Small machine shops, repair shops and technical schools handle castings, motors and gearboxes too heavy to lift and too varied to automate. They need a floor-standing, air-balanced manipulator arm: one person hangs the load on short chain slings, then guides it by hand as if it weighed almost nothing. It is sold from a catalogue and installed by the buyer's own fitter on a concrete floor, indoors. There is compressed air at the workplace but no electric supply. A stop, an air failure or a dropped load must not let the arm run away.

It is a middle-priced product: cost counts, but not ahead of safe holding. About 150 are sold a year. The maker has general machining and fabrication shops, and regular suppliers of castings, mouldings, forgings, gears, springs, coatings, and electrical and fluid-power components.

| Need | Target or limit |
|---|---|
| Payload | 200 kg |
| Working radius, at every height | 0.8 m or less, to 2.7 m or more |
| Height of load point | 0.6 m or lower, to 2.0 m or higher |
| Rotation | endless round the column; 300° or more at the load |
| Ceiling | 3.8 m |
| Floor area for fixing | 750 × 750 mm |
| Swing behind the column, with the arm stretched out in front | 600 mm |
| Mass | 800 kg |
| Vertical hand force, loaded | 100 N |
| Side push held when locked, at the load point | 100 N |
| Travel after a lost load, lost air or wrong command | 150 mm |
| Air | 7 bar, 8 at most; 1,200 l/min; G1/2 inlet |
| Life | 1.5 million lifts |

## Design

**What the load asks**

At full radius, 3.31 m in this layout, 200 kg puts 200 × 9.81 × 3.31 = 6.5 kN·m on the column. The arm adds some 3.8, so I design for 10.3 kN·m. It turns with the arm, so the column's bending reverses.

**Choosing the layout**

| Choice | Taken | Rejected, and why |
|---|---|---|
| Carrying the weight | Air cylinders | A counterweight on a 400 mm tail against a 1,600 mm link weighs 200 × 1600/400 = 800 kg, the whole mass limit |
| Lifting arm | Parallelogram | A single boom tilts the elbow axis by up to 34.5°; the load then pulls sideways with 1962 × sin 34.5° = 1.1 kN |
| Cylinders | Two, 160 bore | One needs 5.8 kN·m/(0.65 MPa × 400 mm) = 22,300 mm², so 200 bore, and must mix arm and load pressures |
| Holding the lift | Hydraulic locking damper | Shut-in air is a spring. A disc brake like the slew's gives 460 N·m; thirteen would be needed |

The links are 1,600 mm long and swing from 32° down to 34.5° up. The elbow lies 225 mm beyond them and the forearm is 1,485 mm long. A crank drops the forearm by 426 mm. Without it the load point would stop at 0.96 m instead of 0.53 m.

**Two cylinders, two jobs**

The rear cylinder pulls the upper link's tail down and carries the payload. Its foot stands 325 mm behind the axis, so its lever shrinks nearly as the load's does: lever divided by the cosine of the link angle stays between 393 and 408 mm. One constant pressure therefore suits every height. Each bar gives 18,850 mm² × 0.1 MPa × 400/1600 = 471 N at the hook. The bare hook floats at about 0.87 bar and 200 kg at about 5.05. A locked limiter stops at 6.5.

The front cylinder pushes the lower link up and carries most of the arm. Its lever grows relative to the load, so an eccentric cam on that link works a regulator, which lowers the pressure from 2.9 to 2.1 bar.

At 6.5 bar the pair gives 6.9 kN·m. Arm and payload need 5.8.

**When air or load is lost**

Pilot-operated valves shut the air into both cylinders. The damper, 305 mm out on the upper link, then takes 5.8/0.305 = 19 kN with no air at all; its relief opens at 25 kN. It locks without pilot air, and by its own flow above 95 mm/s, which is 0.5 m/s at the hook.

**Three swivels and their brakes**

Each swivel has two tapered roller bearings back to back and a locknut. At the slew their outer faces are 183 mm apart, so each carries 10.3/0.183 = 56 kN; a 100 mm bore bearing of this series stands over 200 kN at rest. A rotary union under the hollow spindle lets the head turn without end.

The hand moves all three axes; air-applied disc brakes hold them. With two pads to a disc and pad friction at 0.35:

| Axis | Thrust × pad radius | Holds | Side push held |
|---|---|---|---|
| Slew | 3.5 kN × 188 mm | 460 N·m | 139 N at 3.31 m |
| Elbow | 3.5 kN × 103 mm | 250 N·m | 170 N at 1.485 m |
| Wrist | 2.4 kN × 123 mm | 207 N·m | 276 N at the handle's end, 0.75 m out |

The calipers float on shoulder screws, so both pads press alike.

**Sections that settle the steel**

- Column, 203 × 12 mm: ±32 MPa, a range of 63. An 8 mm wall would see 90 at the weld toes. The edge of the 90 mm hand hole sees about 3 × 63 = 190, where a cut edge bears some 140 for 1.5 million full swings, so the wall there must be thickened before release.
- Upper link, 100 × 100 × 6 mm, hanging on the damper, where the damper's side plate ends: 3.6 kN × 1.245 m on 62,300 mm³ gives 72 MPa, plus about 12 axial.
- Forearm, 100 × 60 mm, at the elbow plate's edge: 3.6 kN·m gives 70 MPa with an 8 mm wall and 100 with 5. Past the crank the moment is a third, so 5 mm serves there.

**Making 150 a year**

Casting patterns would be spread over too few arms, so the structure is cut, turned and welded.

| Pieces | Material | Process and what it asks |
|---|---|---|
| Floor and foot plates | S235 | Laser-cut, drilled, tapped |
| Column, post, links, forearm | S355 | Sawn tube, welded; flanges faced afterwards |
| Fork, elbow cheeks, ribs, brackets | S355 | Laser-cut plate; pivots reamed in line after welding |
| Bearing housings | S355 | Turned; seats finished after welding |
| Slew spindle | S355 | Turned; weldable to its flange |
| Elbow and wrist spindles, pins | 42CrMo4 | Turned; pins hardened and ground |
| Brake discs | C45 | Laser-cut, both faces ground |
| Spacers, bushes, caps | C45 | Turned, blackened |
| Hanger | S355 | Sawn tube and laser-cut plate, welded |
| Handle | S235 | Bent tube on a sawn stem |
| Calipers; control boxes | 6061; 6063 | Milled; sawn channel |
| Cabinet and door | DC01 | Folded, powder coated |

Bought in: cylinders, damper, bearings, seals, valves, union, reservoir, slings and fasteners.

**Air lines and controls**

No electric supply is needed. Air enters the column at G1/2, rises through union and spindle, and goes by a filter regulator to the cabinet on the post. A 30 mm conduit follows the arm to the hanger with the handle's six 3 mm tubes; the wrist brake's hose runs in it nearly as far as the wrist. Buttons on the handle select load or empty; a throttle ramps the change. After a stop the arm stays locked until Start is pressed, though sideways only while the brakes' air lasts. The brakes have their own 9 litre reservoir behind a check valve.

**Assembly and service**

Anchor the floor plate, then level the column on its four jacking screws. The worst of the eight M16 anchors pulls 10.3 × 0.431/(6 × 0.305²) = 8 kN; the concrete class and thickness for that must still be worked out and given to the buyer. Each 1 mm/m of tilt makes the arm drift with 10 N·m, or 3 N at the hook. Next come the slew unit, post, fork, front cylinder, lower and upper links, damper, rear cylinder, elbow head, forearm, wrist and hanger, then cabinet and hoses. Nipples grease the swivels; hand holes reach the union; each caliper's anvil unscrews for new pads.

**Check against the brief**

| Target | Verdict |
|---|---|
| Payload 200 kg | Met: 5.05 bar of 6.5 |
| Radius | Met: 0.62 m at worst, to 3.03 m at the top |
| Load point | Met: 0.53 to 2.29 m |
| Rotation | Met: endless; 342° at the wrist |
| Ceiling | Met: 3.41 m |
| Fixing area | Met: 660 mm square |
| Swing behind | Met: about 520 mm |
| Mass | Estimated at 690 kg; to be weighed |
| Hand force | To be tested: about 40 N estimated before seal friction |
| Side push | To be tested: 139 N at the slew at 7 bar, 109 at 5.5, if friction is 0.35; not met with the brakes' reservoir empty |
| Runaway | To be tested: 129 mm estimated at worst, after the wrong button. Sideways not met once the brakes' reservoir has run down |
| Air | 7 bar and G1/2 met; flow to be tested, some 900 l/min estimated for taking up a load. Not met when 200 kg is raised at 0.5 m/s: the cylinders draw 855 + 525 = 1,380 l/min, so the damper must lock from 80 mm/s or the relays need a reservoir |
| Life | Not met at the column's hand hole; fatigue of the welds to be worked out, seals to be tested |
| Cost | Not costed; shop hours and suppliers' prices at 150 a year are still to be added up |

Trade-offs, of which I don't accept the second as it stands; the model still has the air-applied swivel brakes:

- A load of another weight needs its regulator set anew.
- The swivel brakes are held on by air, so they last only as long as the reservoir's pressure. After that a hanging load can swing into someone, so before release these brakes must be put on by springs, with the same thrust, and held off by air; that makes them bigger and dearer, since three 50 mm pistons push only 2.9 kN at 5.5 bar, against springs of 3.5 kN. The cylinders' size and the reversed brake valve must still be worked out, and their room above the column's flange and the handle's conduit must still be checked.
- At the lowest point the handle hangs about 185 mm above the floor, so the operator must stoop. A foot needs 120 mm there. With a stem running 540 mm out the handle would hang at 35 and could crush it, so the stem runs out 390. That leaves 185 − 120 = 65 mm for the arm's sag under load, which I estimate at 13 from column and post, 9 from the links, 7 from the forearm and 10 from the handle's tilt, 39 mm in all; it is to be measured on the first arm. At the top of the lift the handle's end is 1.94 m up, 150 mm further to reach than with the long stem.

design.py (build123d, millimetres) builds the pieces and their assembly, and ends with product, the parts list, where each made piece names the folder of its shop programs. Its other words: bodies: what moves as one, the first standing still; joins: how the copies of a body hold; joints: a tree, each at 0 in the pose drawn; stops: copies that meet at the end of a range; loops: pins that close a linkage; followers: pushed along until they touch; cables: drawn only; order: each copy with the way it comes from, and how far; show: about six seconds of the product at work; stands: false if it is held, hung or bolted down; mounted: what a wall, door or bench holds; beside: lies by the product; carries: the load of its use; yearly: how many are made in a year; spec: the ratings, loads, sizes and flows of such a product; drives: what moves each axis; tools: tool points with their payload. Part 1 of 5:

FILE: design.py
"""Pneumatic balancing manipulator: a floor column, a slewing head with two air cylinders
a parallelogram, a cranked forearm and a wrist with a handle and chain slings."""

from collections import namedtuple
from math import acos, asin, atan2, cos, degrees, dist, hypot, radians, sin, sqrt, tan

from build123d import *


# ---------------------------------------------------------------- threads and stock
PITCH = {4: 0.7, 5: 0.8, 6: 1, 8: 1.25, 10: 1.5, 12: 1.75, 16: 2}
CORE = {4: 3.3, 5: 4.2, 6: 5, 8: 6.8, 10: 8.5, 12: 10.2, 16: 14}
CLEAR = {4: 4.5, 5: 5.5, 6: 6.6, 8: 9, 10: 11, 12: 13.5, 16: 18}
SUNK = 2.24  # countersink for ISO 10642, in screw diameters
G12, G12_PITCH, G12_CORE = 20.955, 1.814, 19.2  # ISO 228 G1/2
G34, G34_PITCH = 26.441, 1.814  # ISO 228 G3/4
G14, G14_PITCH = 13.157, 1.337  # ISO 228 G1/4
FINE = 1.5  # pitch of the glands and panel valves
PLATE_T, RIB_T, SNIPE = 20, 10, 10
LEAD_IN, PILOT_PLAY, PANEL_PLAY, G12_DEPTH = 1, 0.4, 0.5, 18

# ---------------------------------------------------------------- pose
BASE_TURN, DROOP, FOLD, WRIST_TURN = -4, 32, -18, 20
RISE = 34.5  # the links above level, with the front cylinder at the end of its stroke

# ---------------------------------------------------------------- base and column
FLOOR_W, ANCHOR_PITCH, ANCHOR_H = 660, 610, 58
FOOT_W, FOOT_PITCH, JACK_PITCH, DRAIN_D = 470, 425, 372, 60
FLOOR_WINDOW = 250  # under the foot plate
COLUMN_D, COLUMN_L = 203, 565
COLUMN_WALL, POST_WALL = 12, 8
INLET_H, GLAND_THREAD = 280, 20  # air inlet at the back of the column
HAND_HOLE, COLUMN_HOLE_H, POST_HOLE_H = 90, 385, 110  # at the back, to reach the union and the hoses
COVER_H, COVER_ARC, COVER_T, COVER_PITCH = 130, 64, 2, 110
GUSSET_W, GUSSET_H, GUSSET_TOP, GUSSET_T = 135, 330, 15, 12
COLUMN_FLANGE_D, COLUMN_BORE, COLUMN_PCD = 320, 180, 272
RIB_W, RIB_TIP, COLUMN_RIB_H, COLUMN_RIB_LAND, HOUSING_RIB_H, POST_RIB_W, POST_RIB_H = 50, 10, 105, 35, 140, 45, 160
FLANGE_BOLTS = 6

# ---------------------------------------------------------------- swivels: tapered roller bearings 32020, 32013 and 32008
Swivel = namedtuple("Swivel", "bore outer width shoulder seal seal_t nut nut_t pitch length fillet")
SLEW = Swivel(100, 150, 32, 136, 120, 12, 130, 20, 2, 196, 1.5)
ELBOW = Swivel(65, 100, 23, 90, 80, 10, 85, 14, 2, 155, 1.5)
WRIST = Swivel(40, 68, 19, 60, 50, 8, 58, 11, 1.5, 116, 1)
SEAL_GAP, SHIELD_T, THREAD_PAST, RELIEF_W = 1, 1, 2, 4
SLEW_NIPPLE_AT, ELBOW_NIPPLE_AT, WRIST_NIPPLE_AT, NIPPLE_THREAD = 120, 180, 135, 7  # grease nipples M6
CUP_FIT, RING_FIT = 0.05, 0.03  # interference: P7 for the cups, m6 and N7 for the other rings
SLEW_HOUSING_D, SLEW_SPIGOT_L, DISC_PILOT_D, DISC_PILOT_H, DISC_PCD = 200, 35, 164, 6, 182
SLEW_NECK, SPINDLE_FLANGE_T, SLEW_REGISTER = 29, 25, 15
SLEW_HUB_D, SLEW_HUB_T, WELD_BEVEL, NECK_R = 180, 24, 11, 5
ELBOW_NECK, HUB_T, ELBOW_HUB_D, HUB_PILOT_D, ELBOW_PILOT_H, ELBOW_DISC_PCD = 15, 20, 170, 50, 8, 136
WRIST_HOUSING_D, WRIST_FLANGE_D, WRIST_PILOT_D, WRIST_PILOT_H, WRIST_PCD = 104, 148, 84, 4, 126
WRIST_PLATE_T, WRIST_RECESS = 23, 20  # the plate caps the wrist's locknut and bearings
WRIST_NECK, WRIST_HUB_D, WRIST_PILOT_L, TOOL_PCD, KEY_HOLE = 3, 144, 16, 122, 10
TOOL_TURN = 30  # the tool screws stand clear of the handle stem
UNION_PITCH, UNION_DROP, UNION_BAR_T, UNION_D, UNION_SCREWS = 162, 95, 4, 45, 30  # rotary air union
UNION_POST_D, UNION_POST_WALL, UNION_HOLE, UNION_THREAD = 11, 2, 18, 14
UNION_BAR_L, UNION_BAR_W = 174, 14  # it hangs in the column's bore

# ---------------------------------------------------------------- brakes and stops
DISC_STOCK, DISC_T, DISC_THREAD, SLEW_DISC_D, WRIST_DISC_D = 12, 11.5, 16, 410, 280
ELBOW_DISC_D = 240  # a little wider than the elbow head, so that its caliper clears the housing
PAD_D, PAD_T, PAD_INSET, PAD_STUD, BRAKE_STROKE = 28, 5, 17, 10, 1.5
CALIPER_W, CALIPER_BACK, CALIPER_THROAT, CALIPER_H, GUIDE_D, GUIDE_L = 64, 45, 19, 38, 30, 12
ANVIL_REACH, ANVIL_L, ANVIL_T, ANVIL_PITCH, ANVIL_THREAD = 15, 58, 12, 24, 15
BRAKE_CYL_H, WRIST_CYL_H, BRAKE_ROD_D, BRAKE_PITCH, BRAKE_PORT = 96, 66, 20, 50, 25
MOUNT_W, MOUNT_PITCH, CALIPER_THREAD, CALIPER_FLOAT, SLIDE_PLAY = 76, 48, 17, 3, 0.3
SHOULDER_D, SHOULDER_L, SHOULDER_THREAD = 10, 12, 13  # ISO 7379
TIE_TOP, HORN_ROOT, HORN_R, BUFFER_D, BUFFER_H, BUFFER_STUD, BUFFER_Z = 42, 60, 24, 40, 34, 9, 78  # the elbow's tie plate and stop
STOP_HEAD, FINGER_T, FINGER_TIP, FINGER_TIP_H, FINGER_GAP = 16, 20, 12, 10, 3
WRIST_STOP_R, WRIST_STOP_AT, WRIST_FINGER_W = 88, -105, 40
BRAKE_ARM_W, BRAKE_ARM_T, BRAKE_ARM_H, BRAKE_ARM_AT = 50, 10, 15, 215
MOUNT_T = SHOULDER_L - SLIDE_PLAY
JAW_GAP = DISC_T / 2 + PAD_T
JAW_T = CALIPER_H - 2 * JAW_GAP
SLEW_PAD_R, ELBOW_PAD_R, WRIST_PAD_R = (d / 2 - PAD_INSET for d in (SLEW_DISC_D, ELBOW_DISC_D, WRIST_DISC_D))

# ---------------------------------------------------------------- post, brackets and fork
POST_D, POST_L, POST_FLANGE_D, POST_BORE, POST_PCD = 194, 920, 300, 110, 260
POST_OUTLET_H, POST_INLET_H, POST_OUTLET_AT = 515, 655, -20
POST_DOWEL, DOWEL_SPREAD, JOINT_DOWEL, DOWEL_L = 10, 15, 8, 30
RING_WALL, RING_L, RING_PROUD = 10, 45, 15
FRONT_BAR_REACH, FRONT_BAR_W, FRONT_BAR_T, FRONT_RIB_H = 450, 80, 25, 95
REAR_PLATE_W, REAR_PLATE_T, REAR_WEB_H, REAR_WEB_TIP = 90, 15, 112, 22
REAR_PAD_T, REAR_PAD_H, REAR_PAD_ARC, REAR_PAD_Z, REAR_PAD_VENT, REAR_PAD_VENT_AT = 10, 240, 64, 1065, 10, -100
FRONT_PIN_X, REAR_PIN_X, REAR_PIN_Z = -295, 325, 1192
LUG_W, LUG_H, LUG_T, LUG_R, BUSH_D = 80, 40, 40, 30, 36
RAIL_L, RAIL_W, RAIL_PITCH, RAIL_SPACING, RAIL_THREAD = 280, 45, 240, 340, 18
CHEEK_W, CHEEK_H, CHEEK_CUT_W, CHEEK_CUT_H, FORK_GAP = 190, 610, 32, 42, 130
BRIDGE_W, FORK_WEB_H, FORK_WEB_T, WELD_LAND = 110, 160, 15, 12

# ---------------------------------------------------------------- parallelogram
PIVOT_Z, PIVOT_GAP, LINK, TAIL = 2260, 180, 1600, 400
ARM_W, ARM_WALL, BLOCK_L = 100, 6, 70
SIDE_T, TAIL_LAP, TAIL_DEPTH, TAIL_R, BEARING_PASS = 12, 305, 128, 38, 84
ROD_LUG_X, ROD_LUG_DROP, ROD_LUG_R, ROD_LUG_W, ROD_LUG_LAP = 410, 110, 42, 135, 34
PIN_D, PIVOT_BEARING_D, PIVOT_BEARING_W, SPACER_D, CHEEK_BORE = 40, 80, 28, 48, 50  # spherical roller bearing BS2-2208
BLOCK_BORE, BLOCK_RELIEF_D, BLOCK_RELIEF, SEAT_FLOAT = 50, 72, 2, 0.3
PIN_CAP_D, PIN_CAP_T, ROD_PIN_D, ROD_CAP_D, ROD_CAP_T, ROD_SPACER_D = 70, 10, 30, 48, 8, 40
PIN_PLAY, PIN_SHORT, SLEEVE_PLAY, END_PLAY, EYE_PLAY, SPACER_PROUD = 0.03, 0.5, 0.3, 0.5, 0.1, 1
TRACK_R, TRACK_CENTRE, TRACK_ARC, ROLLER_D = 75, (-1.9, 2.4), (-130, -48), 16  # the balance cam under the lower pivot
BALANCE_H, BALANCE_PITCH = 100, 40  # its regulator on the fork's web
ARM_CLIPS, ARM_HOSE_CLIPS, HOSE_LANE = (340, 860, 1200), (450, 1100), 28

# ---------------------------------------------------------------- cylinders: 160 bore, short build, ordered to these lengths and this clevis
CYL_BORE, CYL_STROKE, CYL_D, CYL_CAP, CYL_CAP_T, TIE_PITCH = 160, 460, 168, 180, 42, 140
CLEVIS_H, CLEVIS_GAP, PISTON_T, ROD_D, ROD_THREAD, CYL_SHORTEST = 60, 42, 34, 40, 36, 823
EYE_R, EYE_W, EYE_L, EYE_SHANK, EYE_GRIP = 40, 43, 125, 46, 55  # the sleeve that takes its bore from 35 to 30 is drawn with it
GUARD_W, GUARD_L, GUARD_LIP, GUARD_T, GUARD_R, GUARD_X, GUARD_PITCH = 70, 915, 22, 3, 4, 12, 22
BARREL_Z = CLEVIS_H + CYL_CAP_T
BARREL_L = CYL_STROKE + PISTON_T

# ---------------------------------------------------------------- locking damper, behind the front cylinder
DAMPER_D, DAMPER_AT, DAMPER_X = 60, 305, -255
DAMPER_Y, DAMPER_BORE, DAMPER_ROD_D, DAMPER_STROKE, DAMPER_SHORTEST = 135, 50, 28, 360, 740
DAMPER_FOOT, DAMPER_TOP, DAMPER_GUIDE, DAMPER_EYE_R, DAMPER_EYE_W = 75, 660, 90, 36, 22  # eyes with spherical bearings GE30
DAMPER_BLOCK, DAMPER_BLOCK_Z = (50, 50, 70), 120  # its valves
DAMPER_LAP, STUD_D, STUD_SPIGOT, STUD_COLLAR, STUD_THREAD, FOOT_STUD_L = 355, 70, 10, 3, 18, 11  # the far tail plate runs on under its stud
DAMPER_WEB_H, DAMPER_WEB_R, SADDLE_PITCH, SADDLE_ROOT, SADDLE_REACH, SADDLE_TIP = 130, 45, 86, 45, 150, 15

# ---------------------------------------------------------------- elbow head and forearm
ELBOW_REACH, ELBOW_CHEEK_L, ELBOW_THROAT, ELBOW_BLEND = 225, 283, 130, 70
FORE_H, FORE_W, FORE_WALL = 100, 60, 5
UPPER_WALL, UPPER_CORNER = 8, 12  # from elbow to crank the tube is hot-finished, EN 10210
CRANK_X, CRANK_DROP, FORE_L, KNEE = 982, 426, 1485, 90
NOSE, NOSE_R, NOSE_INSET, WRIST_NOSE = 50, 6, 2, 62
ELBOW_PLATE, ELBOW_BOLT_PITCH = (170, 124), (55, 96)
JOINT_PLATE, JOINT_BOLT_PITCH, VENT_D = (140, 110), (52, 88), 20
KNEE_T, KNEE_UP, KNEE_OUT, KNEE_SLANT, KNEE_R = 6, 222, 262, 60, 110
FORE_CLIPS, CRANK_CLIP, LOWER_CLIP = (220, 540, 760), 98, 270

# ---------------------------------------------------------------- hanger, handle and slings
TOOL_FLANGE_T, HANGER_W, HANGER_WALL, HANGER_L, HANGER_FOOT_T = 15, 80, 5, 328, 12
LOAD_LUG_R, LOAD_DROP, LOAD_GAP, LOAD_SLEEVE_D = 30, 33, 40, 24
STEM_W, STEM_WALL, STEM_AT, STEM_RUN, STEM_SLOPE, STEM_PAST = 40, 4, 183, 390, 45, 18  # a longer run brings the handle down on the feet
STEM_CLIPS, TEE_AT, JUNCTION_AT, JUNCTION_PITCH = (190, 460), 523, 125, 40
LOOP_D, LOOP_WALL, LOOP_W, LOOP_L, LOOP_R, LOOP_SLOPE = 27, 2.5, 385, 340, 45, 23
STRAP_AT, STRAP_RISE, STRAP_R, STRAP_W, STRAP_T = 80, 29, 11, 5, 1.2  # cable ties
BOX_IN, BOX_W, BOX_H, BOX_WALL, BOX_END_T, BOX_FAR, BOX_NEAR = 44, 70, 50, 4, 12, 110, 245
CLAMP_R, CLAMP_EAR, CLAMP_PITCH, CLAMP_SLIT, CLAMP_EAR_H, HEAD_ROOM = 20, 25, 38, 1, 8, 8
VALVE_THREAD, BUTTONS_AT, TOGGLE_AT, BOX_SCREW_PITCH, BOX_THREAD = 16, (30, 70), 38, 40, 10
CHAIN_WIRE, CHAIN_PITCH, CHAIN_INSIDE = 6, 18, 8.4  # EN 818-2, 6 mm
LONG_LINK, SHORT_LINK, COUPLER = (16, 190, 60), (13, 85, 44), (8, 58, 20)  # wire, inside length and width
LONG_LEG, SHORT_LEG, SPARE_LEG = 9, 11, 7  # links; the long leg is shortened to clear the floor plate

# ---------------------------------------------------------------- cabinet and air lines
CAB_W, CAB_H, CAB_D, CAB_Z, CAB_Y, SHEET_T = 400, 500, 170, 1345, 115, 1.5
DOOR_D, DOOR_GAP, CORNER_GAP, HINGE_PITCH, HINGE_OUT = 24, 1.5, 0.2, 300, 5.5
LOCK_AT, KEEPER_W, KEEPER_T, KEEPER_L = (156, -15), 20, 2, 50
PANEL_W, PANEL_H, PANEL_T = 300, 390, 5  # valve plate and what it carries
MANIFOLD_AT, CHECK_VALVE_AT, BRAKE_VALVE_AT, DISTRIBUTOR_AT = (0, -172), (-100, -131), (-100, -80), (-100, -32)
THRESHOLD_AT, SHUTTLE_AT, SELECTOR_AT, THROTTLE_AT, VOLUME_AT = (0, 160), (-100, 110), (100, 65), (100, 29), (100, -8)
RELAYS_AT = [(100, -92), (0, -92)]  # rear, front
REGULATORS_AT = [(0, 8), (0, 84), (100, 125)]  # limiter, load, empty
LOGIC_AT = [(-100, 84), (-100, 32)]  # latch, release
SIGNALS_AT = [(-100, 136), (-100, 58), (-100, 6)]  # ready, run, free
MANIFOLD_FEET, VALVE_FEET, MANIFOLD_STEP = 212, 80, 22
GLAND_DEPTH, FILTER_AT, FILTER_PITCH = 100, (50, 100), 40
ROOF_GLANDS, FLOOR_GLANDS = [(-52, 40), (58, 20)], [(-110, 20), (6, 20), (68, 20)]  # x, thread
BACK_GLANDS = [(115, 223, 20), (-125, -223, 20), (175, 190, 20), (175, 223, 12), (-175, -223, 12), (-175, DAMPER_BLOCK_Z, 12)]  # x, y, thread
CONDUIT, SMALL_CONDUIT, HOSE, CLIP_BASE, CLIP_SEAT = 30, 16, 12, 7, 3.5
BRAKE_TUBE, PILOT_TUBE, SIGNAL_TUBE, HANDLE_TUBE, CONDUIT_BORE, SMALL_BORE = 8, 6, 4, 3, 24, 12

# ---------------------------------------------------------------- sizes that follow from those
UP, DOWN = (Align.CENTER, Align.CENTER, Align.MIN), (Align.CENTER, Align.CENTER, Align.MAX)
CUT = Mode.SUBTRACT
COLUMN_TOP = 2 * PLATE_T + COLUMN_L
SLEW_Z = COLUMN_TOP + 2 * PLATE_T - SLEW_SPIGOT_L + SLEW.length
POST_Z = SLEW_Z + SLEW_NECK + SPINDLE_FLANGE_T + PLATE_T
FORK_Z = POST_Z + POST_L + 2 * PLATE_T
FRONT_PIN_Z = POST_Z + FRONT_BAR_T + LUG_H
SLEW_DISC_Z = SLEW_Z - DISC_PILOT_H + DISC_T / 2
FORK_W, ROD_FORK_W = FORK_GAP + 2 * PLATE_T, ARM_W + 2 * SIDE_T
STUD_JOURNAL = DAMPER_EYE_W + END_PLAY
LINK_STUD_L, DAMPER_WEB_Y = DAMPER_Y - (DAMPER_EYE_W + ROD_FORK_W) / 2, DAMPER_Y - DAMPER_EYE_W / 2 - FOOT_STUD_L - PLATE_T
FORE_Z = ELBOW_NECK + HUB_T + PLATE_T + FORE_H / 2
CRANK_Z = FORE_Z - FORE_H / 2 - 2 * PLATE_T
WRIST_PLATE_Z = FORE_Z - CRANK_DROP - FORE_H / 2 - WRIST_PLATE_T
WRIST_DISC_Z = -WRIST_NECK - HUB_T - DISC_T / 2
HANGER_Z = WRIST_DISC_Z - DISC_T / 2 - TOOL_FLANGE_T
LOAD_Z = HANGER_Z - HANGER_L - HANGER_FOOT_T - LOAD_DROP
BLOCK_SEAT, ROD_PIN_L = PIVOT_BEARING_D - RING_FIT, ROD_FORK_W - 2 * PIN_SHORT
ARM_TUBE_L = LINK - 2 * BLOCK_L
UPPER_TUBE = (FORE_WALL - ELBOW_PLATE[0] / 2, CRANK_X + JOINT_PLATE[0] / 2 - FORE_WALL)
CRANK_TUBE_L, KNEE_TUBE_L = CRANK_Z - (FORE_Z - CRANK_DROP) - KNEE, KNEE * sqrt(2)
LOWER_TUBE_L, KNEE_MITRE = FORE_L + WRIST_NOSE - CRANK_X - KNEE, 22.5
STEM_L = STEM_RUN / cos(radians(STEM_SLOPE)) + STEM_PAST
BOX_L, BOX_X, BOX_TOP = BOX_NEAR - BOX_FAR - BOX_END_T, BOX_IN + BOX_W / 2, -CLAMP_SLIT / 2
BOX_FLOOR_SLOPE, BOX_FLOOR_WING = 45, 30
WRIST_STOP = degrees(asin((FINGER_TIP + STOP_HEAD) / 2 / WRIST_STOP_R))
MOUNT_X, REAR_PAD_D, WEB_X = CALIPER_BACK + SLIDE_PLAY / 2, POST_D + 2 * REAR_PAD_T, CHEEK_W / 2 - WELD_LAND - FORK_WEB_T
BUFFER_X = ((FORE_W + BUFFER_D) / 2 + (PLATE_T / 2 + BUFFER_H - BUFFER_D / 2) * cos(radians(FOLD))) / sin(radians(-FOLD))
SLEW_MOUNT_H, WRIST_MOUNT_H = POST_Z - SLEW_DISC_Z, BRAKE_ARM_H - WRIST_DISC_Z


# ---------------------------------------------------------------- hole patterns
def polar(r, angle):
    return r * cos(radians(angle)), r * sin(radians(angle))


def circle_of(d, count, start=0):
    return [polar(d / 2, start + 360 * k / count) for k in range(count)]


def corners(w, h):
    return [(x * w / 2, y * h / 2) for x in (-1, 1) for y in (-1, 1)]


def square_of_eight(w):
    return corners(w, w) + circle_of(w, 4)


def two_rows(step, across):
    return [(x * step, y * across / 2) for x in (-1, 0, 1) for y in (-1, 1)]


def pair(pitch):
    return [(-pitch / 2, 0), (pitch / 2, 0)]


def under_seal(s):
    """Midway between a swivel's lip seal and its first cup."""
    return -s.seal_t - (SEAL_GAP + s.width / 4) / 2


ANCHORS, FOOT_BOLTS, JACKS = square_of_eight(ANCHOR_PITCH), square_of_eight(FOOT_PITCH), corners(JACK_PITCH, JACK_PITCH)
COLUMN_BOLTS, POST_BOLTS = circle_of(COLUMN_PCD, FLANGE_BOLTS), circle_of(POST_PCD, FLANGE_BOLTS, 30)
DISC_SCREWS, ELBOW_DISC_SCREWS = circle_of(DISC_PCD, 6, 30), circle_of(ELBOW_DISC_PCD, 4)
WRIST_STOPS = circle_of(2 * WRIST_STOP_R, 1, WRIST_STOP_AT)
ELBOW_BOLTS, JOINT_BOLTS = two_rows(*ELBOW_BOLT_PITCH), two_rows(*JOINT_BOLT_PITCH)
POST_DOWELS = [polar(POST_PCD / 2, side * DOWEL_SPREAD) for side in (-1, 1)]
JOINT_DOWELS = [(side * JOINT_BOLT_PITCH[0] / 2, side * JOINT_BOLT_PITCH[1] / 2) for side in (-1, 1)]
WRIST_SCREWS, KEY_HOLES = circle_of(WRIST_PCD, 4), circle_of(WRIST_PCD, 4, WRIST_TURN)
TOOL_BOLTS, HUB_BOLTS = circle_of(TOOL_PCD, 4, TOOL_TURN), circle_of(TOOL_PCD, 4, -TOOL_TURN)
BALANCE_SCREWS = [(x, BALANCE_H - FORK_WEB_H / 2) for x, _ in pair(BALANCE_PITCH)]
ARM_CLIP_SCREWS = [(-x, 0) for x in ARM_CLIPS] + [(-x, HOSE_LANE) for x in ARM_HOSE_CLIPS]
FORK_PIVOTS = [(0, PIVOT_Z - FORK_Z), (0, PIVOT_Z - FORK_Z - PIVOT_GAP)]
ELBOW_PIVOTS = [(0, 0), (0, -PIVOT_GAP)]
ANVIL_SCREWS = [((CALIPER_THROAT + CALIPER_BACK) / 2, y) for y, _ in pair(ANVIL_PITCH)]
BRAKE_SCREWS, CABINET_SCREWS = corners(BRAKE_PITCH, BRAKE_PITCH), corners(RAIL_PITCH, RAIL_SPACING)
PANEL_SCREWS = [(MANIFOLD_AT[0] + x, MANIFOLD_AT[1]) for x, _ in pair(MANIFOLD_FEET)] + [
    (u + x, v) for u, v in (CHECK_VALVE_AT, BRAKE_VALVE_AT, DISTRIBUTOR_AT, THRESHOLD_AT, SHUTTLE_AT, SELECTOR_AT, THROTTLE_AT, VOLUME_AT,
                            *RELAYS_AT, *REGULATORS_AT, *LOGIC_AT, *SIGNALS_AT) for x, _ in pair(VALVE_FEET)]
FILTER_SCREWS = [(FILTER_AT[0], FILTER_AT[1] + z) for z, _ in pair(FILTER_PITCH)]
BOX_FLOOR_SCREWS = [(BOX_W / 2 + x, y) for x, y in corners(BOX_SCREW_PITCH, BOX_NEAR - BOX_FAR)]
GREASE_HOLES = {"Slew": (SLEW_HOUSING_D, SLEW.outer, SLEW_NIPPLE_AT, under_seal(SLEW)), "Elbow": (FORK_GAP, ELBOW.outer, ELBOW_NIPPLE_AT, under_seal(ELBOW)),
                "Wrist": (WRIST_FLANGE_D, WRIST_PILOT_D, WRIST_NIPPLE_AT, WRIST_PLATE_T / 2)}  # outside, bore, angle, height
GUARD_SCREWS = [(GUARD_W / 2 - GUARD_T - GUARD_R + x, CYL_CAP_T / 2) for x, _ in pair(GUARD_PITCH)]


# ---------------------------------------------------------------- features that recur
def round_bar(d, z0, z1, mode=Mode.ADD):
    with Locations((0, 0, z0)):
        Cylinder(d / 2, z1 - z0, align=UP, mode=mode)


def through(places, d):
    with Locations(*places):
        Hole(d / 2)


def blind(places, d, depth):
    with Locations(*places):
        Cylinder(d / 2, depth, align=DOWN, mode=CUT)


def tapped(places, size, depth):
    """Blind tapped holes, drilled three pitches deeper than the thread."""
    blind(places, size, depth)
    blind(places, CORE[size], depth + 3 * PITCH[size])


def countersunk(places, size):
    with Locations(*places):
        CounterSinkHole(CLEAR[size] / 2, SUNK * size / 2, counter_sink_angle=90)


def facing(origin, normal):
    return Plane(origin, z_dir=normal).location


def rims(part, *where):
    """The circular edges about Z that have these diameters and heights."""
    return [e for e in part.edges().filter_by(GeomType.CIRCLE) if any(
        abs(2 * e.radius - d) < 0.01 and (e.arc_center - Vector(0, 0, z)).length < 0.01 for d, z in where)]


def nearest(shape, *points):
    return [shape.vertices().sort_by_distance(p)[0] for p in points]


def touch(point, centre, r, side):
    """Where a line from the point touches the circle."""
    a = atan2(point[1] - centre[1], point[0] - centre[0]) + side * acos(r / dist(point, centre))
    return centre[0] + r * cos(a), centre[1] + r * sin(a)


def flat_plate(w, h, t, r=0):
    with BuildPart() as plate:
        with BuildSketch():
            RectangleRounded(w, h, r) if r else Rectangle(w, h)
        extrude(amount=t)
    return plate.part


def sleeve(outer, inner, length, edge=0.0):
    with BuildPart() as ring:
        round_bar(outer, 0, length)
        Hole(inner / 2)
        if edge:
            chamfer(ring.edges().filter_by(GeomType.CIRCLE), edge)
    return ring.part


def rib(w, h, tip, t, land=0):
    """A rib for the corner between a pipe and a flange, sniped to clear their weld."""
    with BuildPart() as plate:
        with BuildSketch():
            Polygon((SNIPE, 0), (w, 0), (w, land or tip), (tip, h), (0, h), (0, SNIPE), align=None)
        extrude(amount=t)
    return plate.part


def saddle_plate(pipe_d, reach, w, t):
    """A plate along X whose inner end is cut to fit round a pipe at the origin."""
    with BuildPart() as plate:
        with BuildSketch():
            Rectangle(reach, w, align=(Align.MIN, Align.CENTER))
            Circle(pipe_d / 2, mode=CUT)
        extrude(amount=t)
    return plate.part


def box_tube(w, h, wall, x0, x1, start=0.0, end=0.0, corner=None):
    """Hollow section along X, w along Y and h along Z, with its ends mitred by these angles."""
    r = corner or 2 * wall
    with BuildPart() as tube:
        with BuildSketch(Plane.YZ.offset(x0 - w)):
            RectangleRounded(w, h, r)
            RectangleRounded(w - 2 * wall, h - 2 * wall, r - wall, mode=CUT)
        extrude(amount=x1 - x0 + 2 * w)
        split(bisect_by=Plane((x0, 0, 0), z_dir=(1, -tan(radians(start)), 0)), keep=Keep.TOP)
        split(bisect_by=Plane((x1, 0, 0), z_dir=(1, -tan(radians(end)), 0)), keep=Keep.BOTTOM)
    return tube.part


def folded(points, r, t, side):
    """The section of a sheet whose inside follows the points, with bends of radius r."""
    with BuildSketch() as section:
        with BuildLine() as inside:
            FilletPolyline(*points, radius=r)
            offset(amount=t, side=side)
        make_face()
    return section.sketch


# ================================================================ base and column
def make_floor_plate():
    with BuildPart() as plate:
        add(flat_plate(FLOOR_W, FLOOR_W, PLATE_T, 5))
        through(ANCHORS, CLEAR[16])
        through(FOOT_BOLTS, 16)
        Hole(FLOOR_WINDOW / 2)
    return plate.part


def make_foot_plate():
    with BuildPart() as plate:
        add(flat_plate(FOOT_W, FOOT_W, PLATE_T, 5))
        through(FOOT_BOLTS, CLEAR[16])
        through(JACKS, 12)
        Hole(DRAIN_D / 2)  # drains the column
    return plate.part


def cover_screws(pipe_d, z):
    return [(0, pipe_d / 2, z + step) for step, _ in pair(COVER_PITCH)]


def hand_hole(pipe_d, wall, z):
    blind([facing((0, pipe_d / 2, z), (0, 1, 0))], HAND_HOLE, HAND_HOLE / 2)
    blind([facing(p, (0, 1, 0)) for p in cover_screws(pipe_d, z)], 5, 2 * wall)


def rolled_plate(pipe_d, t, h, arc, holes, d):
    """Rolled to the pipe, which stands along Z; its middle faces +Y, with the holes on it."""
    with BuildPart() as plate:
        with BuildSketch(Plane.XZ.rotated((0, 0, 90 - arc / 2))):
            with Locations((pipe_d / 2, 0)):
                Rectangle(t, h, align=(Align.MIN, Align.CENTER))
        revolve(axis=Axis.Z, revolution_arc=arc)
        through([facing((0, pipe_d / 2 + t, z), (0, 1, 0)) for z in holes], d)
    return plate.part


def hand_cover(pipe_d):
    return rolled_plate(pipe_d, COVER_T, COVER_H, COVER_ARC, [z for z, _ in pair(COVER_PITCH)], CLEAR[5])


def make_column_cover():
    return hand_cover(COLUMN_D)


def make_column_tube():
    """Its bending reverses as the arm slews: the welds run round the tips of gussets and ribs, and their toes are ground there."""
    with BuildPart() as tube:
        add(sleeve(COLUMN_D, COLUMN_D - 2 * COLUMN_WALL, COLUMN_L))
        hand_hole(COLUMN_D, COLUMN_WALL, COLUMN_HOLE_H)
        blind([facing((0, COLUMN_D / 2, INLET_H), (0, 1, 0))], GLAND_THREAD, 2 * COLUMN_WALL)
    return tube.part


def make_foot_gusset():
    return rib(GUSSET_W, GUSSET_H, GUSSET_TOP, GUSSET_T)


def make_column_flange():
    """Its top is faced after welding."""
    with BuildPart() as flange:
        add(sleeve(COLUMN_FLANGE_D, COLUMN_BORE, PLATE_T))
        through(COLUMN_BOLTS, CLEAR[16])
    return flange.part


def make_column_rib():
    return rib(RIB_W, COLUMN_RIB_H, RIB_TIP, RIB_T, COLUMN_RIB_LAND)


def make_housing_rib():
    return rib(RIB_W, HOUSING_RIB_H, RIB_TIP, RIB_T)


# ================================================================ swivels: z = 0 at the sealed mouth of the housing
def bearing_seats(s):
    round_bar(s.shoulder, -s.length, 0, CUT)
    round_bar(s.outer - CUP_FIT, -s.seal_t - SEAL_GAP - s.width, 0, CUT)
    round_bar(s.outer - CUP_FIT, -s.length, s.width - s.length, CUT)


def nipple_seat(name):
    outside, _, angle, z = GREASE_HOLES[name]
    return Rot(0, 0, angle) * Pos(outside / 2, 0, z) * Rot(0, 90, 0)


def grease_hole(name):
    """Grease goes in above the upper bearing, and drives the old out through both."""
    outside, bore, _, _ = GREASE_HOLES[name]
    blind([nipple_seat(name)], 6, NIPPLE_THREAD)
    blind([nipple_seat(name)], CORE[6], (outside - bore) / 2 + LEAD_IN)


def mouths(s):
    return [(s.outer - CUP_FIT, z) for z in (0, -s.length)]


def spindle_end(s):
    return -s.length - SHIELD_T - s.nut_t - THREAD_PAST


def relief(s):
    """Root diameter and ends of the groove between journal and locknut thread."""
    return s.bore - 1.5 * s.pitch, -s.length, RELIEF_W - s.length


def journal(s, neck):
    root, z0, z1 = relief(s)
    round_bar(s.seal, -s.seal_t - SEAL_GAP, neck)
    round_bar(s.bore + RING_FIT, -s.seal_t - SEAL_GAP - s.width, -s.seal_t - SEAL_GAP)
    round_bar(s.bore, z1, -s.seal_t - SEAL_GAP)
    round_bar(root, z0, z1)
    round_bar(s.bore, spindle_end(s), z0)


def journal_edges(part, s):
    fillet(rims(part, (s.bore + RING_FIT, -s.seal_t - SEAL_GAP)), s.fillet)
    chamfer(rims(part, (s.bore, spindle_end(s))), s.pitch)
    chamfer(rims(part, (s.seal, -s.seal_t - SEAL_GAP)), LEAD_IN)


def make_slew_housing():
    """Its seats are finished after flange and ribs are welded on."""
    with BuildPart() as housing:
        round_bar(COLUMN_BORE - PILOT_PLAY, -SLEW.length, SLEW_SPIGOT_L - SLEW.length)
        round_bar(SLEW_HOUSING_D, SLEW_SPIGOT_L - SLEW.length, -DISC_PILOT_H)
        round_bar(DISC_PILOT_D - PILOT_PLAY, -DISC_PILOT_H, 0)
        bearing_seats(SLEW)
        chamfer(rims(housing, *mouths(SLEW), (DISC_PILOT_D - PILOT_PLAY, 0), (COLUMN_BORE - PILOT_PLAY, -SLEW.length)), LEAD_IN)
        tapped([(x, y, -DISC_PILOT_H) for x, y in DISC_SCREWS], 8, DISC_THREAD)
        tapped([facing((x, y, -SLEW.length), (0, 0, -1)) for x, y in pair(UNION_PITCH)], 6, UNION_THREAD)
        grease_hole("Slew")
    return housing.part


def make_slew_spindle():
    """Its hub is bevelled from both sides, for a weld right through the flange."""
    hub, top = SLEW_HUB_D - PILOT_PLAY, SLEW_NECK + SPINDLE_FLANGE_T + SLEW_REGISTER
    with BuildPart() as spindle:
        journal(SLEW, SLEW_NECK)
        round_bar(hub, SLEW_NECK, SLEW_NECK + SLEW_HUB_T)
        chamfer(rims(spindle, (hub, SLEW_NECK), (hub, SLEW_NECK + SLEW_HUB_T)), WELD_BEVEL)
        fillet(rims(spindle, (SLEW.seal, SLEW_NECK)), NECK_R)
        round_bar(POST_BORE - PILOT_PLAY, SLEW_NECK, top)
        journal_edges(spindle, SLEW)
        chamfer(rims(spindle, (POST_BORE - PILOT_PLAY, top)), LEAD_IN)
        Hole(G12_CORE / 2)  # the air passage, tapped G1/2 at both ends
        blind([(0, 0, top), facing((0, 0, spindle_end(SLEW)), (0, 0, -1))], G12, G12_DEPTH)
    return spindle.part


def make_elbow_housing():
    with BuildPart() as housing:
        round_bar(FORK_GAP, -ELBOW.length, 0)
        bearing_seats(ELBOW)
        chamfer(rims(housing, *mouths(ELBOW), (FORK_GAP, 0), (FORK_GAP, -ELBOW.length)), LEAD_IN)
        grease_hole("Elbow")
    return housing.part


def make_elbow_spindle():
    face = ELBOW_NECK + HUB_T
    with BuildPart() as spindle:
        journal(ELBOW, ELBOW_NECK)
        round_bar(ELBOW_HUB_D, ELBOW_NECK, face)
        round_bar(HUB_PILOT_D - PILOT_PLAY, face, face + ELBOW_PILOT_H)
        journal_edges(spindle, ELBOW)
        chamfer(rims(spindle, (HUB_PILOT_D - PILOT_PLAY, face + ELBOW_PILOT_H), (ELBOW_HUB_D, face)), LEAD_IN)
        through(ELBOW_BOLTS, 10)
        through(ELBOW_DISC_SCREWS, 6)
    return spindle.part


def make_wrist_housing():
    face = WRIST_PILOT_H - WRIST.length
    with BuildPart() as housing:
        round_bar(WRIST_HOUSING_D, face + PLATE_T, 0)
        round_bar(WRIST_FLANGE_D, face, face + PLATE_T)
        round_bar(WRIST_PILOT_D - PILOT_PLAY, -WRIST.length, face)
        bearing_seats(WRIST)
        chamfer(rims(housing, *mouths(WRIST), (WRIST_HOUSING_D, 0), (WRIST_FLANGE_D, face + PLATE_T),
                     (WRIST_PILOT_D - PILOT_PLAY, -WRIST.length)), LEAD_IN)
        through(WRIST_SCREWS, CLEAR[8])
    return housing.part


def make_wrist_spindle():
    face = WRIST_NECK + HUB_T
    with BuildPart() as spindle:
        journal(WRIST, WRIST_NECK)
        round_bar(WRIST_HUB_D, WRIST_NECK, face)
        round_bar(HUB_PILOT_D - PILOT_PLAY, face, face + WRIST_PILOT_L)
        journal_edges(spindle, WRIST)
        chamfer(rims(spindle, (HUB_PILOT_D - PILOT_PLAY, face + WRIST_PILOT_L), (WRIST_HUB_D, face)), LEAD_IN)
        through(HUB_BOLTS, 10)
        through(KEY_HOLES, KEY_HOLE)  # a key reaches the housing's screws through these
    return spindle.part


def make_union_bar():
    with BuildPart() as bar:
        with BuildSketch():
            SlotOverall(UNION_BAR_L, UNION_BAR_W)
            Circle(UNION_D / 2)
        extrude(amount=UNION_BAR_T)
        Hole(UNION_HOLE / 2)
        through(pair(UNION_PITCH), CLEAR[6])
        through(pair(UNION_SCREWS), CLEAR[5])
    return bar.part


def make_union_post():
    return sleeve(UNION_POST_D, UNION_POST_D - 2 * UNION_POST_WALL, UNION_DROP)


# ================================================================ brakes
def make_slew_disc():
    with BuildPart() as disc:
        add(sleeve(SLEW_DISC_D, DISC_PILOT_D, DISC_T))
        through(DISC_SCREWS, CLEAR[8])
    return disc.part


def make_elbow_disc():
    with BuildPart() as disc:
        add(sleeve(ELBOW_DISC_D, ELBOW.seal + PILOT_PLAY, DISC_T))
        countersunk([facing((x, y, 0), (0, 0, -1)) for x, y in ELBOW_DISC_SCREWS], 6)
    return disc.part


def make_wrist_disc():
    with BuildPart() as disc:
        add(sleeve(WRIST_DISC_D, HUB_PILOT_D, DISC_T))
        through(TOOL_BOLTS, CLEAR[10])
        through(WRIST_STOPS, 10)
    return disc.part


def make_caliper():
    """The origin lies between the pads; X points away from the disc's centre."""
    low = -JAW_GAP - JAW_T
    with BuildPart() as body:
        with BuildSketch(Plane.XZ):
            Polygon((-CALIPER_W / 2, low), (CALIPER_BACK, low), (CALIPER_BACK, JAW_GAP), (CALIPER_THROAT, JAW_GAP),
                    (CALIPER_THROAT, -JAW_GAP), (-CALIPER_W / 2, -JAW_GAP), align=None)
        extrude(amount=CALIPER_W / 2, both=True)
        Hole(GUIDE_D / 2)  # for the bush that takes the pad's drag off the piston rod
        chamfer(rims(body, (GUIDE_D, -JAW_GAP)), LEAD_IN)
        tapped([facing((x, y, low), (0, 0, -1)) for x, y in BRAKE_SCREWS], 6, JAW_T)
        tapped([facing((CALIPER_BACK, y, 0), (1, 0, 0)) for y, _ in pair(MOUNT_PITCH)], 8, CALIPER_THREAD)
        tapped([(x, y, JAW_GAP) for x, y in ANVIL_SCREWS], 8, ANVIL_THREAD)
    return body.part


def make_anvil():
    """Carries the upper pad, and comes off for a change of pads."""
    with BuildPart() as anvil:
        with Locations((ANVIL_L / 2 - ANVIL_REACH, 0, 0)):
            add(flat_plate(ANVIL_L, CALIPER_W, ANVIL_T, 5))
        Hole(10 / 2)
        through(ANVIL_SCREWS, CLEAR[8])
    return anvil.part


def caliper_slots():
    """The caliper floats in them on two shoulder screws, and so follows the disc and the wear of its pads."""
    with BuildSketch() as slots:
        with Locations(*pair(MOUNT_PITCH)):
            SlotCenterToCenter(2 * CALIPER_FLOAT, SHOULDER_D + SLIDE_PLAY, rotation=90)
    extrude(slots.sketch, MOUNT_T, mode=CUT)


def caliper_mount(w, above, below):
    with BuildPart() as plate:
        with BuildSketch():
            with Locations((0, above)):
                Rectangle(w, above + below, align=(Align.CENTER, Align.MAX))
        extrude(amount=MOUNT_T)
        caliper_slots()
    return plate.part


def make_slew_brake_mount():
    return caliper_mount(MOUNT_W, SLEW_MOUNT_H, JAW_GAP + JAW_T)


def make_wrist_brake_mount():
    return caliper_mount(MOUNT_W, WRIST_MOUNT_H, JAW_GAP + JAW_T)


def make_elbow_tie():
    """Ties the cheeks, and carries the caliper and the horn."""
    return caliper_mount(FORK_GAP, TIE_TOP, ELBOW.length - WELD_LAND)


def make_elbow_horn():
    """Stands out from the tie with a buffer on each side; the origin lies on the elbow's axis."""
    x, y, eye = ELBOW_PAD_R + MOUNT_X + MOUNT_T, ELBOW_NECK - DISC_T / 2 + TIE_TOP, (BUFFER_X, BUFFER_Z)
    top, bottom = (x, y), (x, y - HORN_ROOT)
    with BuildPart() as horn:
        with BuildSketch():
            Polygon(bottom, touch(bottom, eye, HORN_R, 1), touch(top, eye, HORN_R, -1), top, align=None)
            with Locations(eye):
                Circle(HORN_R)
        extrude(amount=PLATE_T)
        through([eye], 8)
    return horn.part


def make_wrist_brake_arm():
    return saddle_plate(WRIST_HOUSING_D, WRIST_PAD_R + CALIPER_BACK + 2 * BRAKE_ARM_T, BRAKE_ARM_W, BRAKE_ARM_T)


def make_wrist_finger():
    """Hangs from y = 0 under the brake arm; the head of the stop screw meets its tip."""
    tip = DISC_T / 2 + FINGER_GAP - WRIST_MOUNT_H
    with BuildPart() as plate:
        with BuildSketch():
            Polygon((0, 0), (0, tip), (FINGER_TIP / 2, tip), (FINGER_TIP / 2, tip + FINGER_TIP_H), (WRIST_FINGER_W / 2, 0), align=None)
            mirror(about=Plane.YZ)
        extrude(amount=FINGER_T)
    return plate.part


# ================================================================ post and fork
def make_spindle_flange():
    """Welded through to the spindle's hub from both sides; then its top and the weld's cap are faced true to the journals, and it is tapped."""
    with BuildPart() as flange:
        add(sleeve(POST_FLANGE_D, SLEW_HUB_D, SPINDLE_FLANGE_T))
        through(POST_BOLTS, 16)
    return flange.part


def make_post_flange():
    """Its top is faced after welding. Two dowels clock the fork on the post; at the post's foot their holes stay empty."""
    with BuildPart() as flange:
        add(sleeve(POST_FLANGE_D, POST_BORE, PLATE_T))
        through(POST_BOLTS, CLEAR[16])
        through(POST_DOWELS, POST_DOWEL)
    return flange.part


def make_post_cover():
    return hand_cover(POST_D)


def make_post_tube():
    with BuildPart() as tube:
        add(sleeve(POST_D, POST_D - 2 * POST_WALL, POST_L))
        hand_hole(POST_D, POST_WALL, POST_HOLE_H)
        blind([facing((POST_D / 2, 0, z), (1, 0, 0)) for z in (POST_OUTLET_H, POST_INLET_H)], GLAND_THREAD, 2 * POST_WALL)
    return tube.part


def make_post_rib():
    return rib(POST_RIB_W, POST_RIB_H, RIB_TIP, RIB_T)


def make_centring_ring():
    return sleeve(POST_BORE - PILOT_PLAY, POST_BORE - 2 * RING_WALL, RING_L, LEAD_IN)


def make_front_bar():
    return saddle_plate(POST_D, FRONT_BAR_REACH, FRONT_BAR_W, FRONT_BAR_T)


def make_front_rib():
    return rib(-FRONT_PIN_X - LUG_W / 2 - POST_D / 2, FRONT_RIB_H, RIB_TIP, PLATE_T)


def make_rear_pad():
    """Spreads the pull of the rear cylinder over the post's wall; the hole vents it for welding."""
    return rolled_plate(POST_D, REAR_PAD_T, REAR_PAD_H, REAR_PAD_ARC, [REAR_PAD_VENT_AT], REAR_PAD_VENT)


def make_rear_plate():
    return saddle_plate(REAR_PAD_D, REAR_PIN_X + LUG_W / 2 + WELD_LAND, REAR_PLATE_W, REAR_PLATE_T)


def make_rear_web():
    return rib(REAR_PIN_X + LUG_W / 2 - REAR_PAD_D / 2, REAR_WEB_H, RIB_TIP, PLATE_T, REAR_WEB_TIP)


def make_cylinder_lug():
    left, right = (-LUG_W / 2, -LUG_H), (LUG_W / 2, -LUG_H)
    with BuildPart() as lug:
        with BuildSketch():
            Polygon(left, right, touch(right, (0, 0), LUG_R, 1), touch(left, (0, 0), LUG_R, -1), align=None)
            Circle(LUG_R)
        extrude(amount=LUG_T)
        Hole(BUSH_D / 2)
        chamfer(rims(lug, (BUSH_D, LUG_T)), LEAD_IN)
    return lug.part


def make_rail():
    """Carries the cabinet or the reservoir; the post stands at the origin."""
    with BuildPart() as rail:
        with BuildSketch():
            with Locations((0, CAB_Y - RAIL_W / 2)):
                Rectangle(RAIL_L, RAIL_W)
            Circle(POST_D / 2, mode=CUT)
        extrude(amount=PLATE_T)
        tapped([facing((x, CAB_Y, PLATE_T / 2), (0, 1, 0)) for x, _ in pair(RAIL_PITCH)], 8, RAIL_THREAD)
    return rail.part


def make_damper_saddle():
    """Two of them brace the damper's web against the post, which stands at the origin."""
    with BuildPart() as saddle:
        with BuildSketch():
            Polygon((-SADDLE_ROOT, DAMPER_WEB_Y), (-SADDLE_REACH, DAMPER_WEB_Y), (-SADDLE_REACH, DAMPER_WEB_Y - SADDLE_TIP), (-SADDLE_ROOT, 0), align=None)
            Circle(POST_D / 2, mode=CUT)
        extrude(amount=PLATE_T)
    return saddle.part


def make_damper_web():
    """The origin lies on the damper's foot; the other end butts on the post."""
    root, knee = -sqrt((POST_D / 2)**2 - DAMPER_WEB_Y**2) - DAMPER_X, (-SADDLE_REACH - DAMPER_X, DAMPER_WEB_H / 2)
    with BuildPart() as web:
        with BuildSketch():
            Polygon((0, 0), (root, 0), (root, knee[1]), knee, touch(knee, (0, 0), DAMPER_WEB_R, 1), align=None)
            mirror(about=Plane.XZ)
            Circle(DAMPER_WEB_R)
        extrude(amount=PLATE_T)
        Hole((ROD_PIN_D + PILOT_PLAY) / 2)
    return web.part


def make_fork_cheek():
    with BuildPart() as cheek:
        with BuildSketch():
            Polygon((-CHEEK_W / 2, 0), (0, 0), (0, CHEEK_H), (CHEEK_CUT_W - CHEEK_W / 2, CHEEK_H), (-CHEEK_W / 2, CHEEK_H - CHEEK_CUT_H), align=None)
            mirror(about=Plane.YZ)
        extrude(amount=PLATE_T)
        through(FORK_PIVOTS, CHEEK_BORE)
    return cheek.part

def make_fork_bridge():
    return flat_plate(BRIDGE_W, FORK_GAP, PLATE_T)


def make_fork_web():
    with BuildPart() as web:
        add(flat_plate(FORK_GAP, FORK_WEB_H, FORK_WEB_T))
        through(BALANCE_SCREWS, CLEAR[6])
    return web.part


def make_rod_guard():
    """A light angle behind the rear piston rod, along Y."""
    with BuildPart() as guard:
        extrude(Plane.XZ * folded([(GUARD_T, GUARD_LIP), (GUARD_T, GUARD_T), (GUARD_W, GUARD_T)], GUARD_R, GUARD_T, Side.RIGHT), GUARD_L, dir=(0, 1, 0))
        through([(x, GUARD_L - y) for x, y in GUARD_SCREWS], CLEAR[8])
    return guard.part


# ================================================================ parallelogram: the links run along -X from their pivots in the fork
def make_upper_link_tube():
    with BuildPart() as tube:
        add(box_tube(ARM_W, ARM_W, ARM_WALL, -BLOCK_L - ARM_TUBE_L, -BLOCK_L))
        blind([(x, y, ARM_W / 2) for x, y in ARM_CLIP_SCREWS], 4, ARM_WALL)
    return tube.part


def make_lower_link_tube():
    return box_tube(ARM_W, ARM_W, ARM_WALL, -BLOCK_L - ARM_TUBE_L, -BLOCK_L)


def make_end_block():
    """The lower bearing stops on its shoulder; the inner spacer sets the upper one, just off its own."""
    with BuildPart() as block:
        with BuildSketch():
            Rectangle(BLOCK_L, ARM_W, align=(Align.MAX, Align.CENTER))
            Circle(ARM_W / 2)
        extrude(amount=ARM_W)
        Hole(BLOCK_BORE / 2)
        round_bar(BLOCK_RELIEF_D, 0, PIVOT_BEARING_W + BLOCK_RELIEF, CUT)
        round_bar(BLOCK_RELIEF_D, ARM_W - PIVOT_BEARING_W - BLOCK_RELIEF, ARM_W, CUT)
        round_bar(BLOCK_SEAT, 0, PIVOT_BEARING_W, CUT)
        round_bar(BLOCK_SEAT, ARM_W - PIVOT_BEARING_W - SEAT_FLOAT, ARM_W, CUT)
        chamfer(rims(block, (BLOCK_SEAT, 0), (BLOCK_SEAT, ARM_W)), LEAD_IN)
    return block.part


def make_balance_cam(stock=0.0):
    """Sits under the lower link's end block, whose axis is the origin. Its track is eccentric, and sets the front cylinder's pressure."""
    with BuildPart() as cam:
        with BuildSketch():
            with Locations(TRACK_CENTRE):
                Circle(TRACK_R + stock)
            Polygon((0, 0), *[polar(2 * TRACK_R, angle) for angle in TRACK_ARC], align=None, mode=Mode.INTERSECT)
            Circle(ARM_W / 2, mode=CUT)
            Rectangle(BLOCK_L, ARM_W, align=(Align.MAX, Align.CENTER), mode=CUT)
        extrude(amount=PLATE_T)
    return cam.part


def tail_plate(lap):
    top, bottom, eye = (0, TAIL_DEPTH / 2), (0, -TAIL_DEPTH / 2), (TAIL, 0)
    with BuildPart() as plate:
        with BuildSketch():
            Polygon((-lap, -ARM_W / 2), bottom, touch(bottom, eye, TAIL_R, 1), touch(top, eye, TAIL_R, -1), top, (-lap, ARM_W / 2), align=None)
            with Locations(eye):
                Circle(TAIL_R)
        extrude(amount=SIDE_T)
        Hole(BEARING_PASS / 2)
        through([eye], ROD_PIN_D)
    return plate.part


def make_tail_plate():
    return tail_plate(TAIL_LAP)


def make_long_tail_plate():
    """Lies on the far side, and spreads the damper's force over the link's wall."""
    with BuildPart() as plate:
        add(tail_plate(DAMPER_LAP))
        through([(-DAMPER_AT, 0)], ROD_PIN_D + PILOT_PLAY)
    return plate.part


def damper_stud(length):
    """A spigot places it for welding. A cap, screwed tight on its end, keeps the damper's eye on the journal."""
    d, boss, end = ROD_PIN_D - PIN_PLAY, length - STUD_COLLAR, length + STUD_JOURNAL
    with BuildPart() as stud:
        round_bar(d, -STUD_SPIGOT, end)
        round_bar(BUSH_D, 0, length)
        round_bar(STUD_D, 0, boss)
        chamfer(rims(stud, (d, -STUD_SPIGOT), (STUD_D, 0), (STUD_D, boss), (d, end)), LEAD_IN)
        tapped([(0, 0, end)], 8, STUD_THREAD)
    return stud.part


def make_link_stud():
    return damper_stud(LINK_STUD_L)


def make_foot_stud():
    return damper_stud(FOOT_STUD_L)


def make_lug_plate():
    """The origin lies on the rod pin. The pair is welded on a gauge block 0.3 over the link's width, so that eye and spacers go in on a narrow tube too."""
    top = ROD_LUG_DROP + ROD_LUG_LAP
    inner = (ROD_LUG_W - ROD_LUG_R, top)
    with BuildPart() as plate:
        with BuildSketch():
            Polygon((-ROD_LUG_R, top), (-ROD_LUG_R, 0), touch(inner, (0, 0), ROD_LUG_R, -1), inner, align=None)
            Circle(ROD_LUG_R)
        extrude(amount=SIDE_T)
        Hole(ROD_PIN_D / 2)
    return plate.part


def pin(d, length, screw):
    half = length / 2
    with BuildPart() as shaft:
        round_bar(d - PIN_PLAY, -half, half)
        chamfer(shaft.edges().filter_by(GeomType.CIRCLE), LEAD_IN)
        tapped([(0, 0, half), facing((0, 0, -half), (0, 0, -1))], screw, 2 * screw + 2)
    return shaft.part


def pin_cap(d, t, screw):
    with BuildPart() as cap:
        round_bar(d, 0, t)
        chamfer(rims(cap, (d, t)), LEAD_IN)
        countersunk([(0, 0, t)], screw)
    return cap.part


def make_pivot_pin():
    """Shorter than its stack: the caps clamp bush, inner rings and spacers."""
    return pin(PIN_D, FORK_W - 2 * PIN_SHORT, 10)


def make_pivot_cap():
    return pin_cap(PIN_CAP_D, PIN_CAP_T, 10)


def make_cylinder_pin():
    """Shorter than the fork: its caps clamp the plates or the clevis, so that it turns only in the eye or the bush."""
    return pin(ROD_PIN_D, ROD_PIN_L, 8)


def make_cylinder_pin_cap():
    return pin_cap(ROD_CAP_D, ROD_CAP_T, 8)


def cheek_sleeve(d, bore, proud):
    """Goes through a cheek from outside once the link is in the fork; its nose bears on the inner ring."""
    nose = (FORK_GAP - ARM_W) / 2
    end = nose + PLATE_T + proud
    with BuildPart() as ring:
        round_bar(SPACER_D, 0, nose)
        round_bar(d, nose, end)
        Hole(bore / 2)
        chamfer(rims(ring, (SPACER_D, 0), (bore, 0), (d, nose), (d, end), (bore, end)), LEAD_IN / 2)
    return ring.part


def make_pivot_bush():
    """Pressed flush into the rear cheek, where it locates the link; its bore closes to the pin's size."""
    return cheek_sleeve(CHEEK_BORE + CUP_FIT, PIN_D + CUP_FIT, 0)


def make_outer_spacer():
    """Slides in the front cheek, and so takes up the width of the welded fork."""
    return cheek_sleeve(CHEEK_BORE - PIN_PLAY, PIN_D, SPACER_PROUD)


def make_inner_spacer():
    return sleeve(SPACER_D, PIN_D + SLEEVE_PLAY, ARM_W - 2 * PIVOT_BEARING_W, LEAD_IN / 2)


def make_eye_spacer():
    return sleeve(ROD_SPACER_D, ROD_PIN_D + SLEEVE_PLAY, (ARM_W - EYE_W) / 2 - EYE_PLAY, LEAD_IN / 2)


# ================================================================ elbow head and forearm
def make_elbow_cheek():
    """The origin lies on the upper pivot."""
    r, bottom = ARM_W / 2, ARM_W / 2 - ELBOW.length
    throat, lower = (-ELBOW_THROAT, bottom), ELBOW_PIVOTS[1]
    with BuildPart() as cheek:
        with BuildSketch() as outline:
            Polygon((0, r), (-ELBOW_CHEEK_L, r), (-ELBOW_CHEEK_L, bottom), throat, touch(throat, lower, r, 1), (r, lower[1]), (r, 0), align=None)
            with Locations(*ELBOW_PIVOTS):
                Circle(r)
            fillet(nearest(outline, throat), ELBOW_BLEND)
        extrude(amount=PLATE_T)
        through(ELBOW_PIVOTS, CHEEK_BORE)
    return cheek.part


def nose_waste(x, way):
    """What is cut from the end of a forearm tube at x, which points along X (1) or against it (-1)."""
    y = FORE_H / 2 - NOSE
    with BuildSketch() as waste:
        Polygon((x, -FORE_H / 2), (x, y), (x - way * NOSE, FORE_H / 2), (x + way * NOSE, FORE_H / 2), align=None)
        fillet(nearest(waste, (x, y)), NOSE_R)
    return waste.sketch


def make_forearm_tube():
    with BuildPart() as tube:
        add(box_tube(FORE_H, FORE_W, UPPER_WALL, *UPPER_TUBE, corner=UPPER_CORNER))
        for x, way in zip(UPPER_TUBE, (-1, 1)):
            extrude(nose_waste(x, way), FORE_W, both=True, mode=CUT)
        blind([facing((x, FORE_H / 2, 0), (0, 1, 0)) for x in FORE_CLIPS], 4, UPPER_WALL)
    return tube.part


def make_crank_tube():
    with BuildPart() as tube:
        add(box_tube(FORE_H, FORE_W, FORE_WALL, 0, CRANK_TUBE_L, end=-KNEE_MITRE))
        blind([facing((CRANK_CLIP, 0, -FORE_W / 2), (0, 0, -1))], 4, FORE_WALL)
    return tube.part


def make_knee_tube():
    return box_tube(FORE_H, FORE_W, FORE_WALL, 0, KNEE_TUBE_L, KNEE_MITRE, -KNEE_MITRE)


def make_wrist_tube():
    with BuildPart() as tube:
        add(box_tube(FORE_H, FORE_W, FORE_WALL, 0, LOWER_TUBE_L, KNEE_MITRE))
        extrude(nose_waste(LOWER_TUBE_L, 1), FORE_W, both=True, mode=CUT)
        blind([facing((LOWER_CLIP, 0, -FORE_W / 2), (0, 0, -1))], 4, FORE_WALL)
    return tube.part


def make_nose_cap():
    y, run = FORE_H / 2 - NOSE, NOSE - NOSE_INSET
    with BuildPart() as cap:
        extrude(folded([(0, -FORE_H / 2), (0, y), (-run, y + run)], NOSE_R, FORE_WALL, Side.RIGHT), FORE_W / 2 - NOSE_INSET, both=True)
    return cap.part


def make_knee_plate():
    """The origin lies where the centre lines of crank and wrist tube meet."""
    h = FORE_H / 2
    heel = KNEE - h * tan(radians(KNEE_MITRE))
    with BuildPart() as plate:
        with BuildSketch() as outline:
            Polygon((-h, KNEE_UP), (-h, heel), (heel, -h), (KNEE_OUT, -h), (KNEE_OUT + KNEE_SLANT, h), (h, h), (h, KNEE_UP), align=None)
            fillet(nearest(outline, (h, h)), KNEE_R)
        extrude(amount=KNEE_T)
    return plate.part


def make_elbow_plate():
    with BuildPart() as plate:
        add(flat_plate(*ELBOW_PLATE, PLATE_T, 5))
        Hole(HUB_PILOT_D / 2)
        through(ELBOW_BOLTS, CLEAR[10])
    return plate.part


def joint_plate(hole):
    with BuildPart() as plate:
        add(flat_plate(*JOINT_PLATE, PLATE_T, 5))
        through(JOINT_BOLTS, hole)
        through(JOINT_DOWELS, JOINT_DOWEL)
        Hole(VENT_D / 2)  # vents the tube for welding
    return plate.part
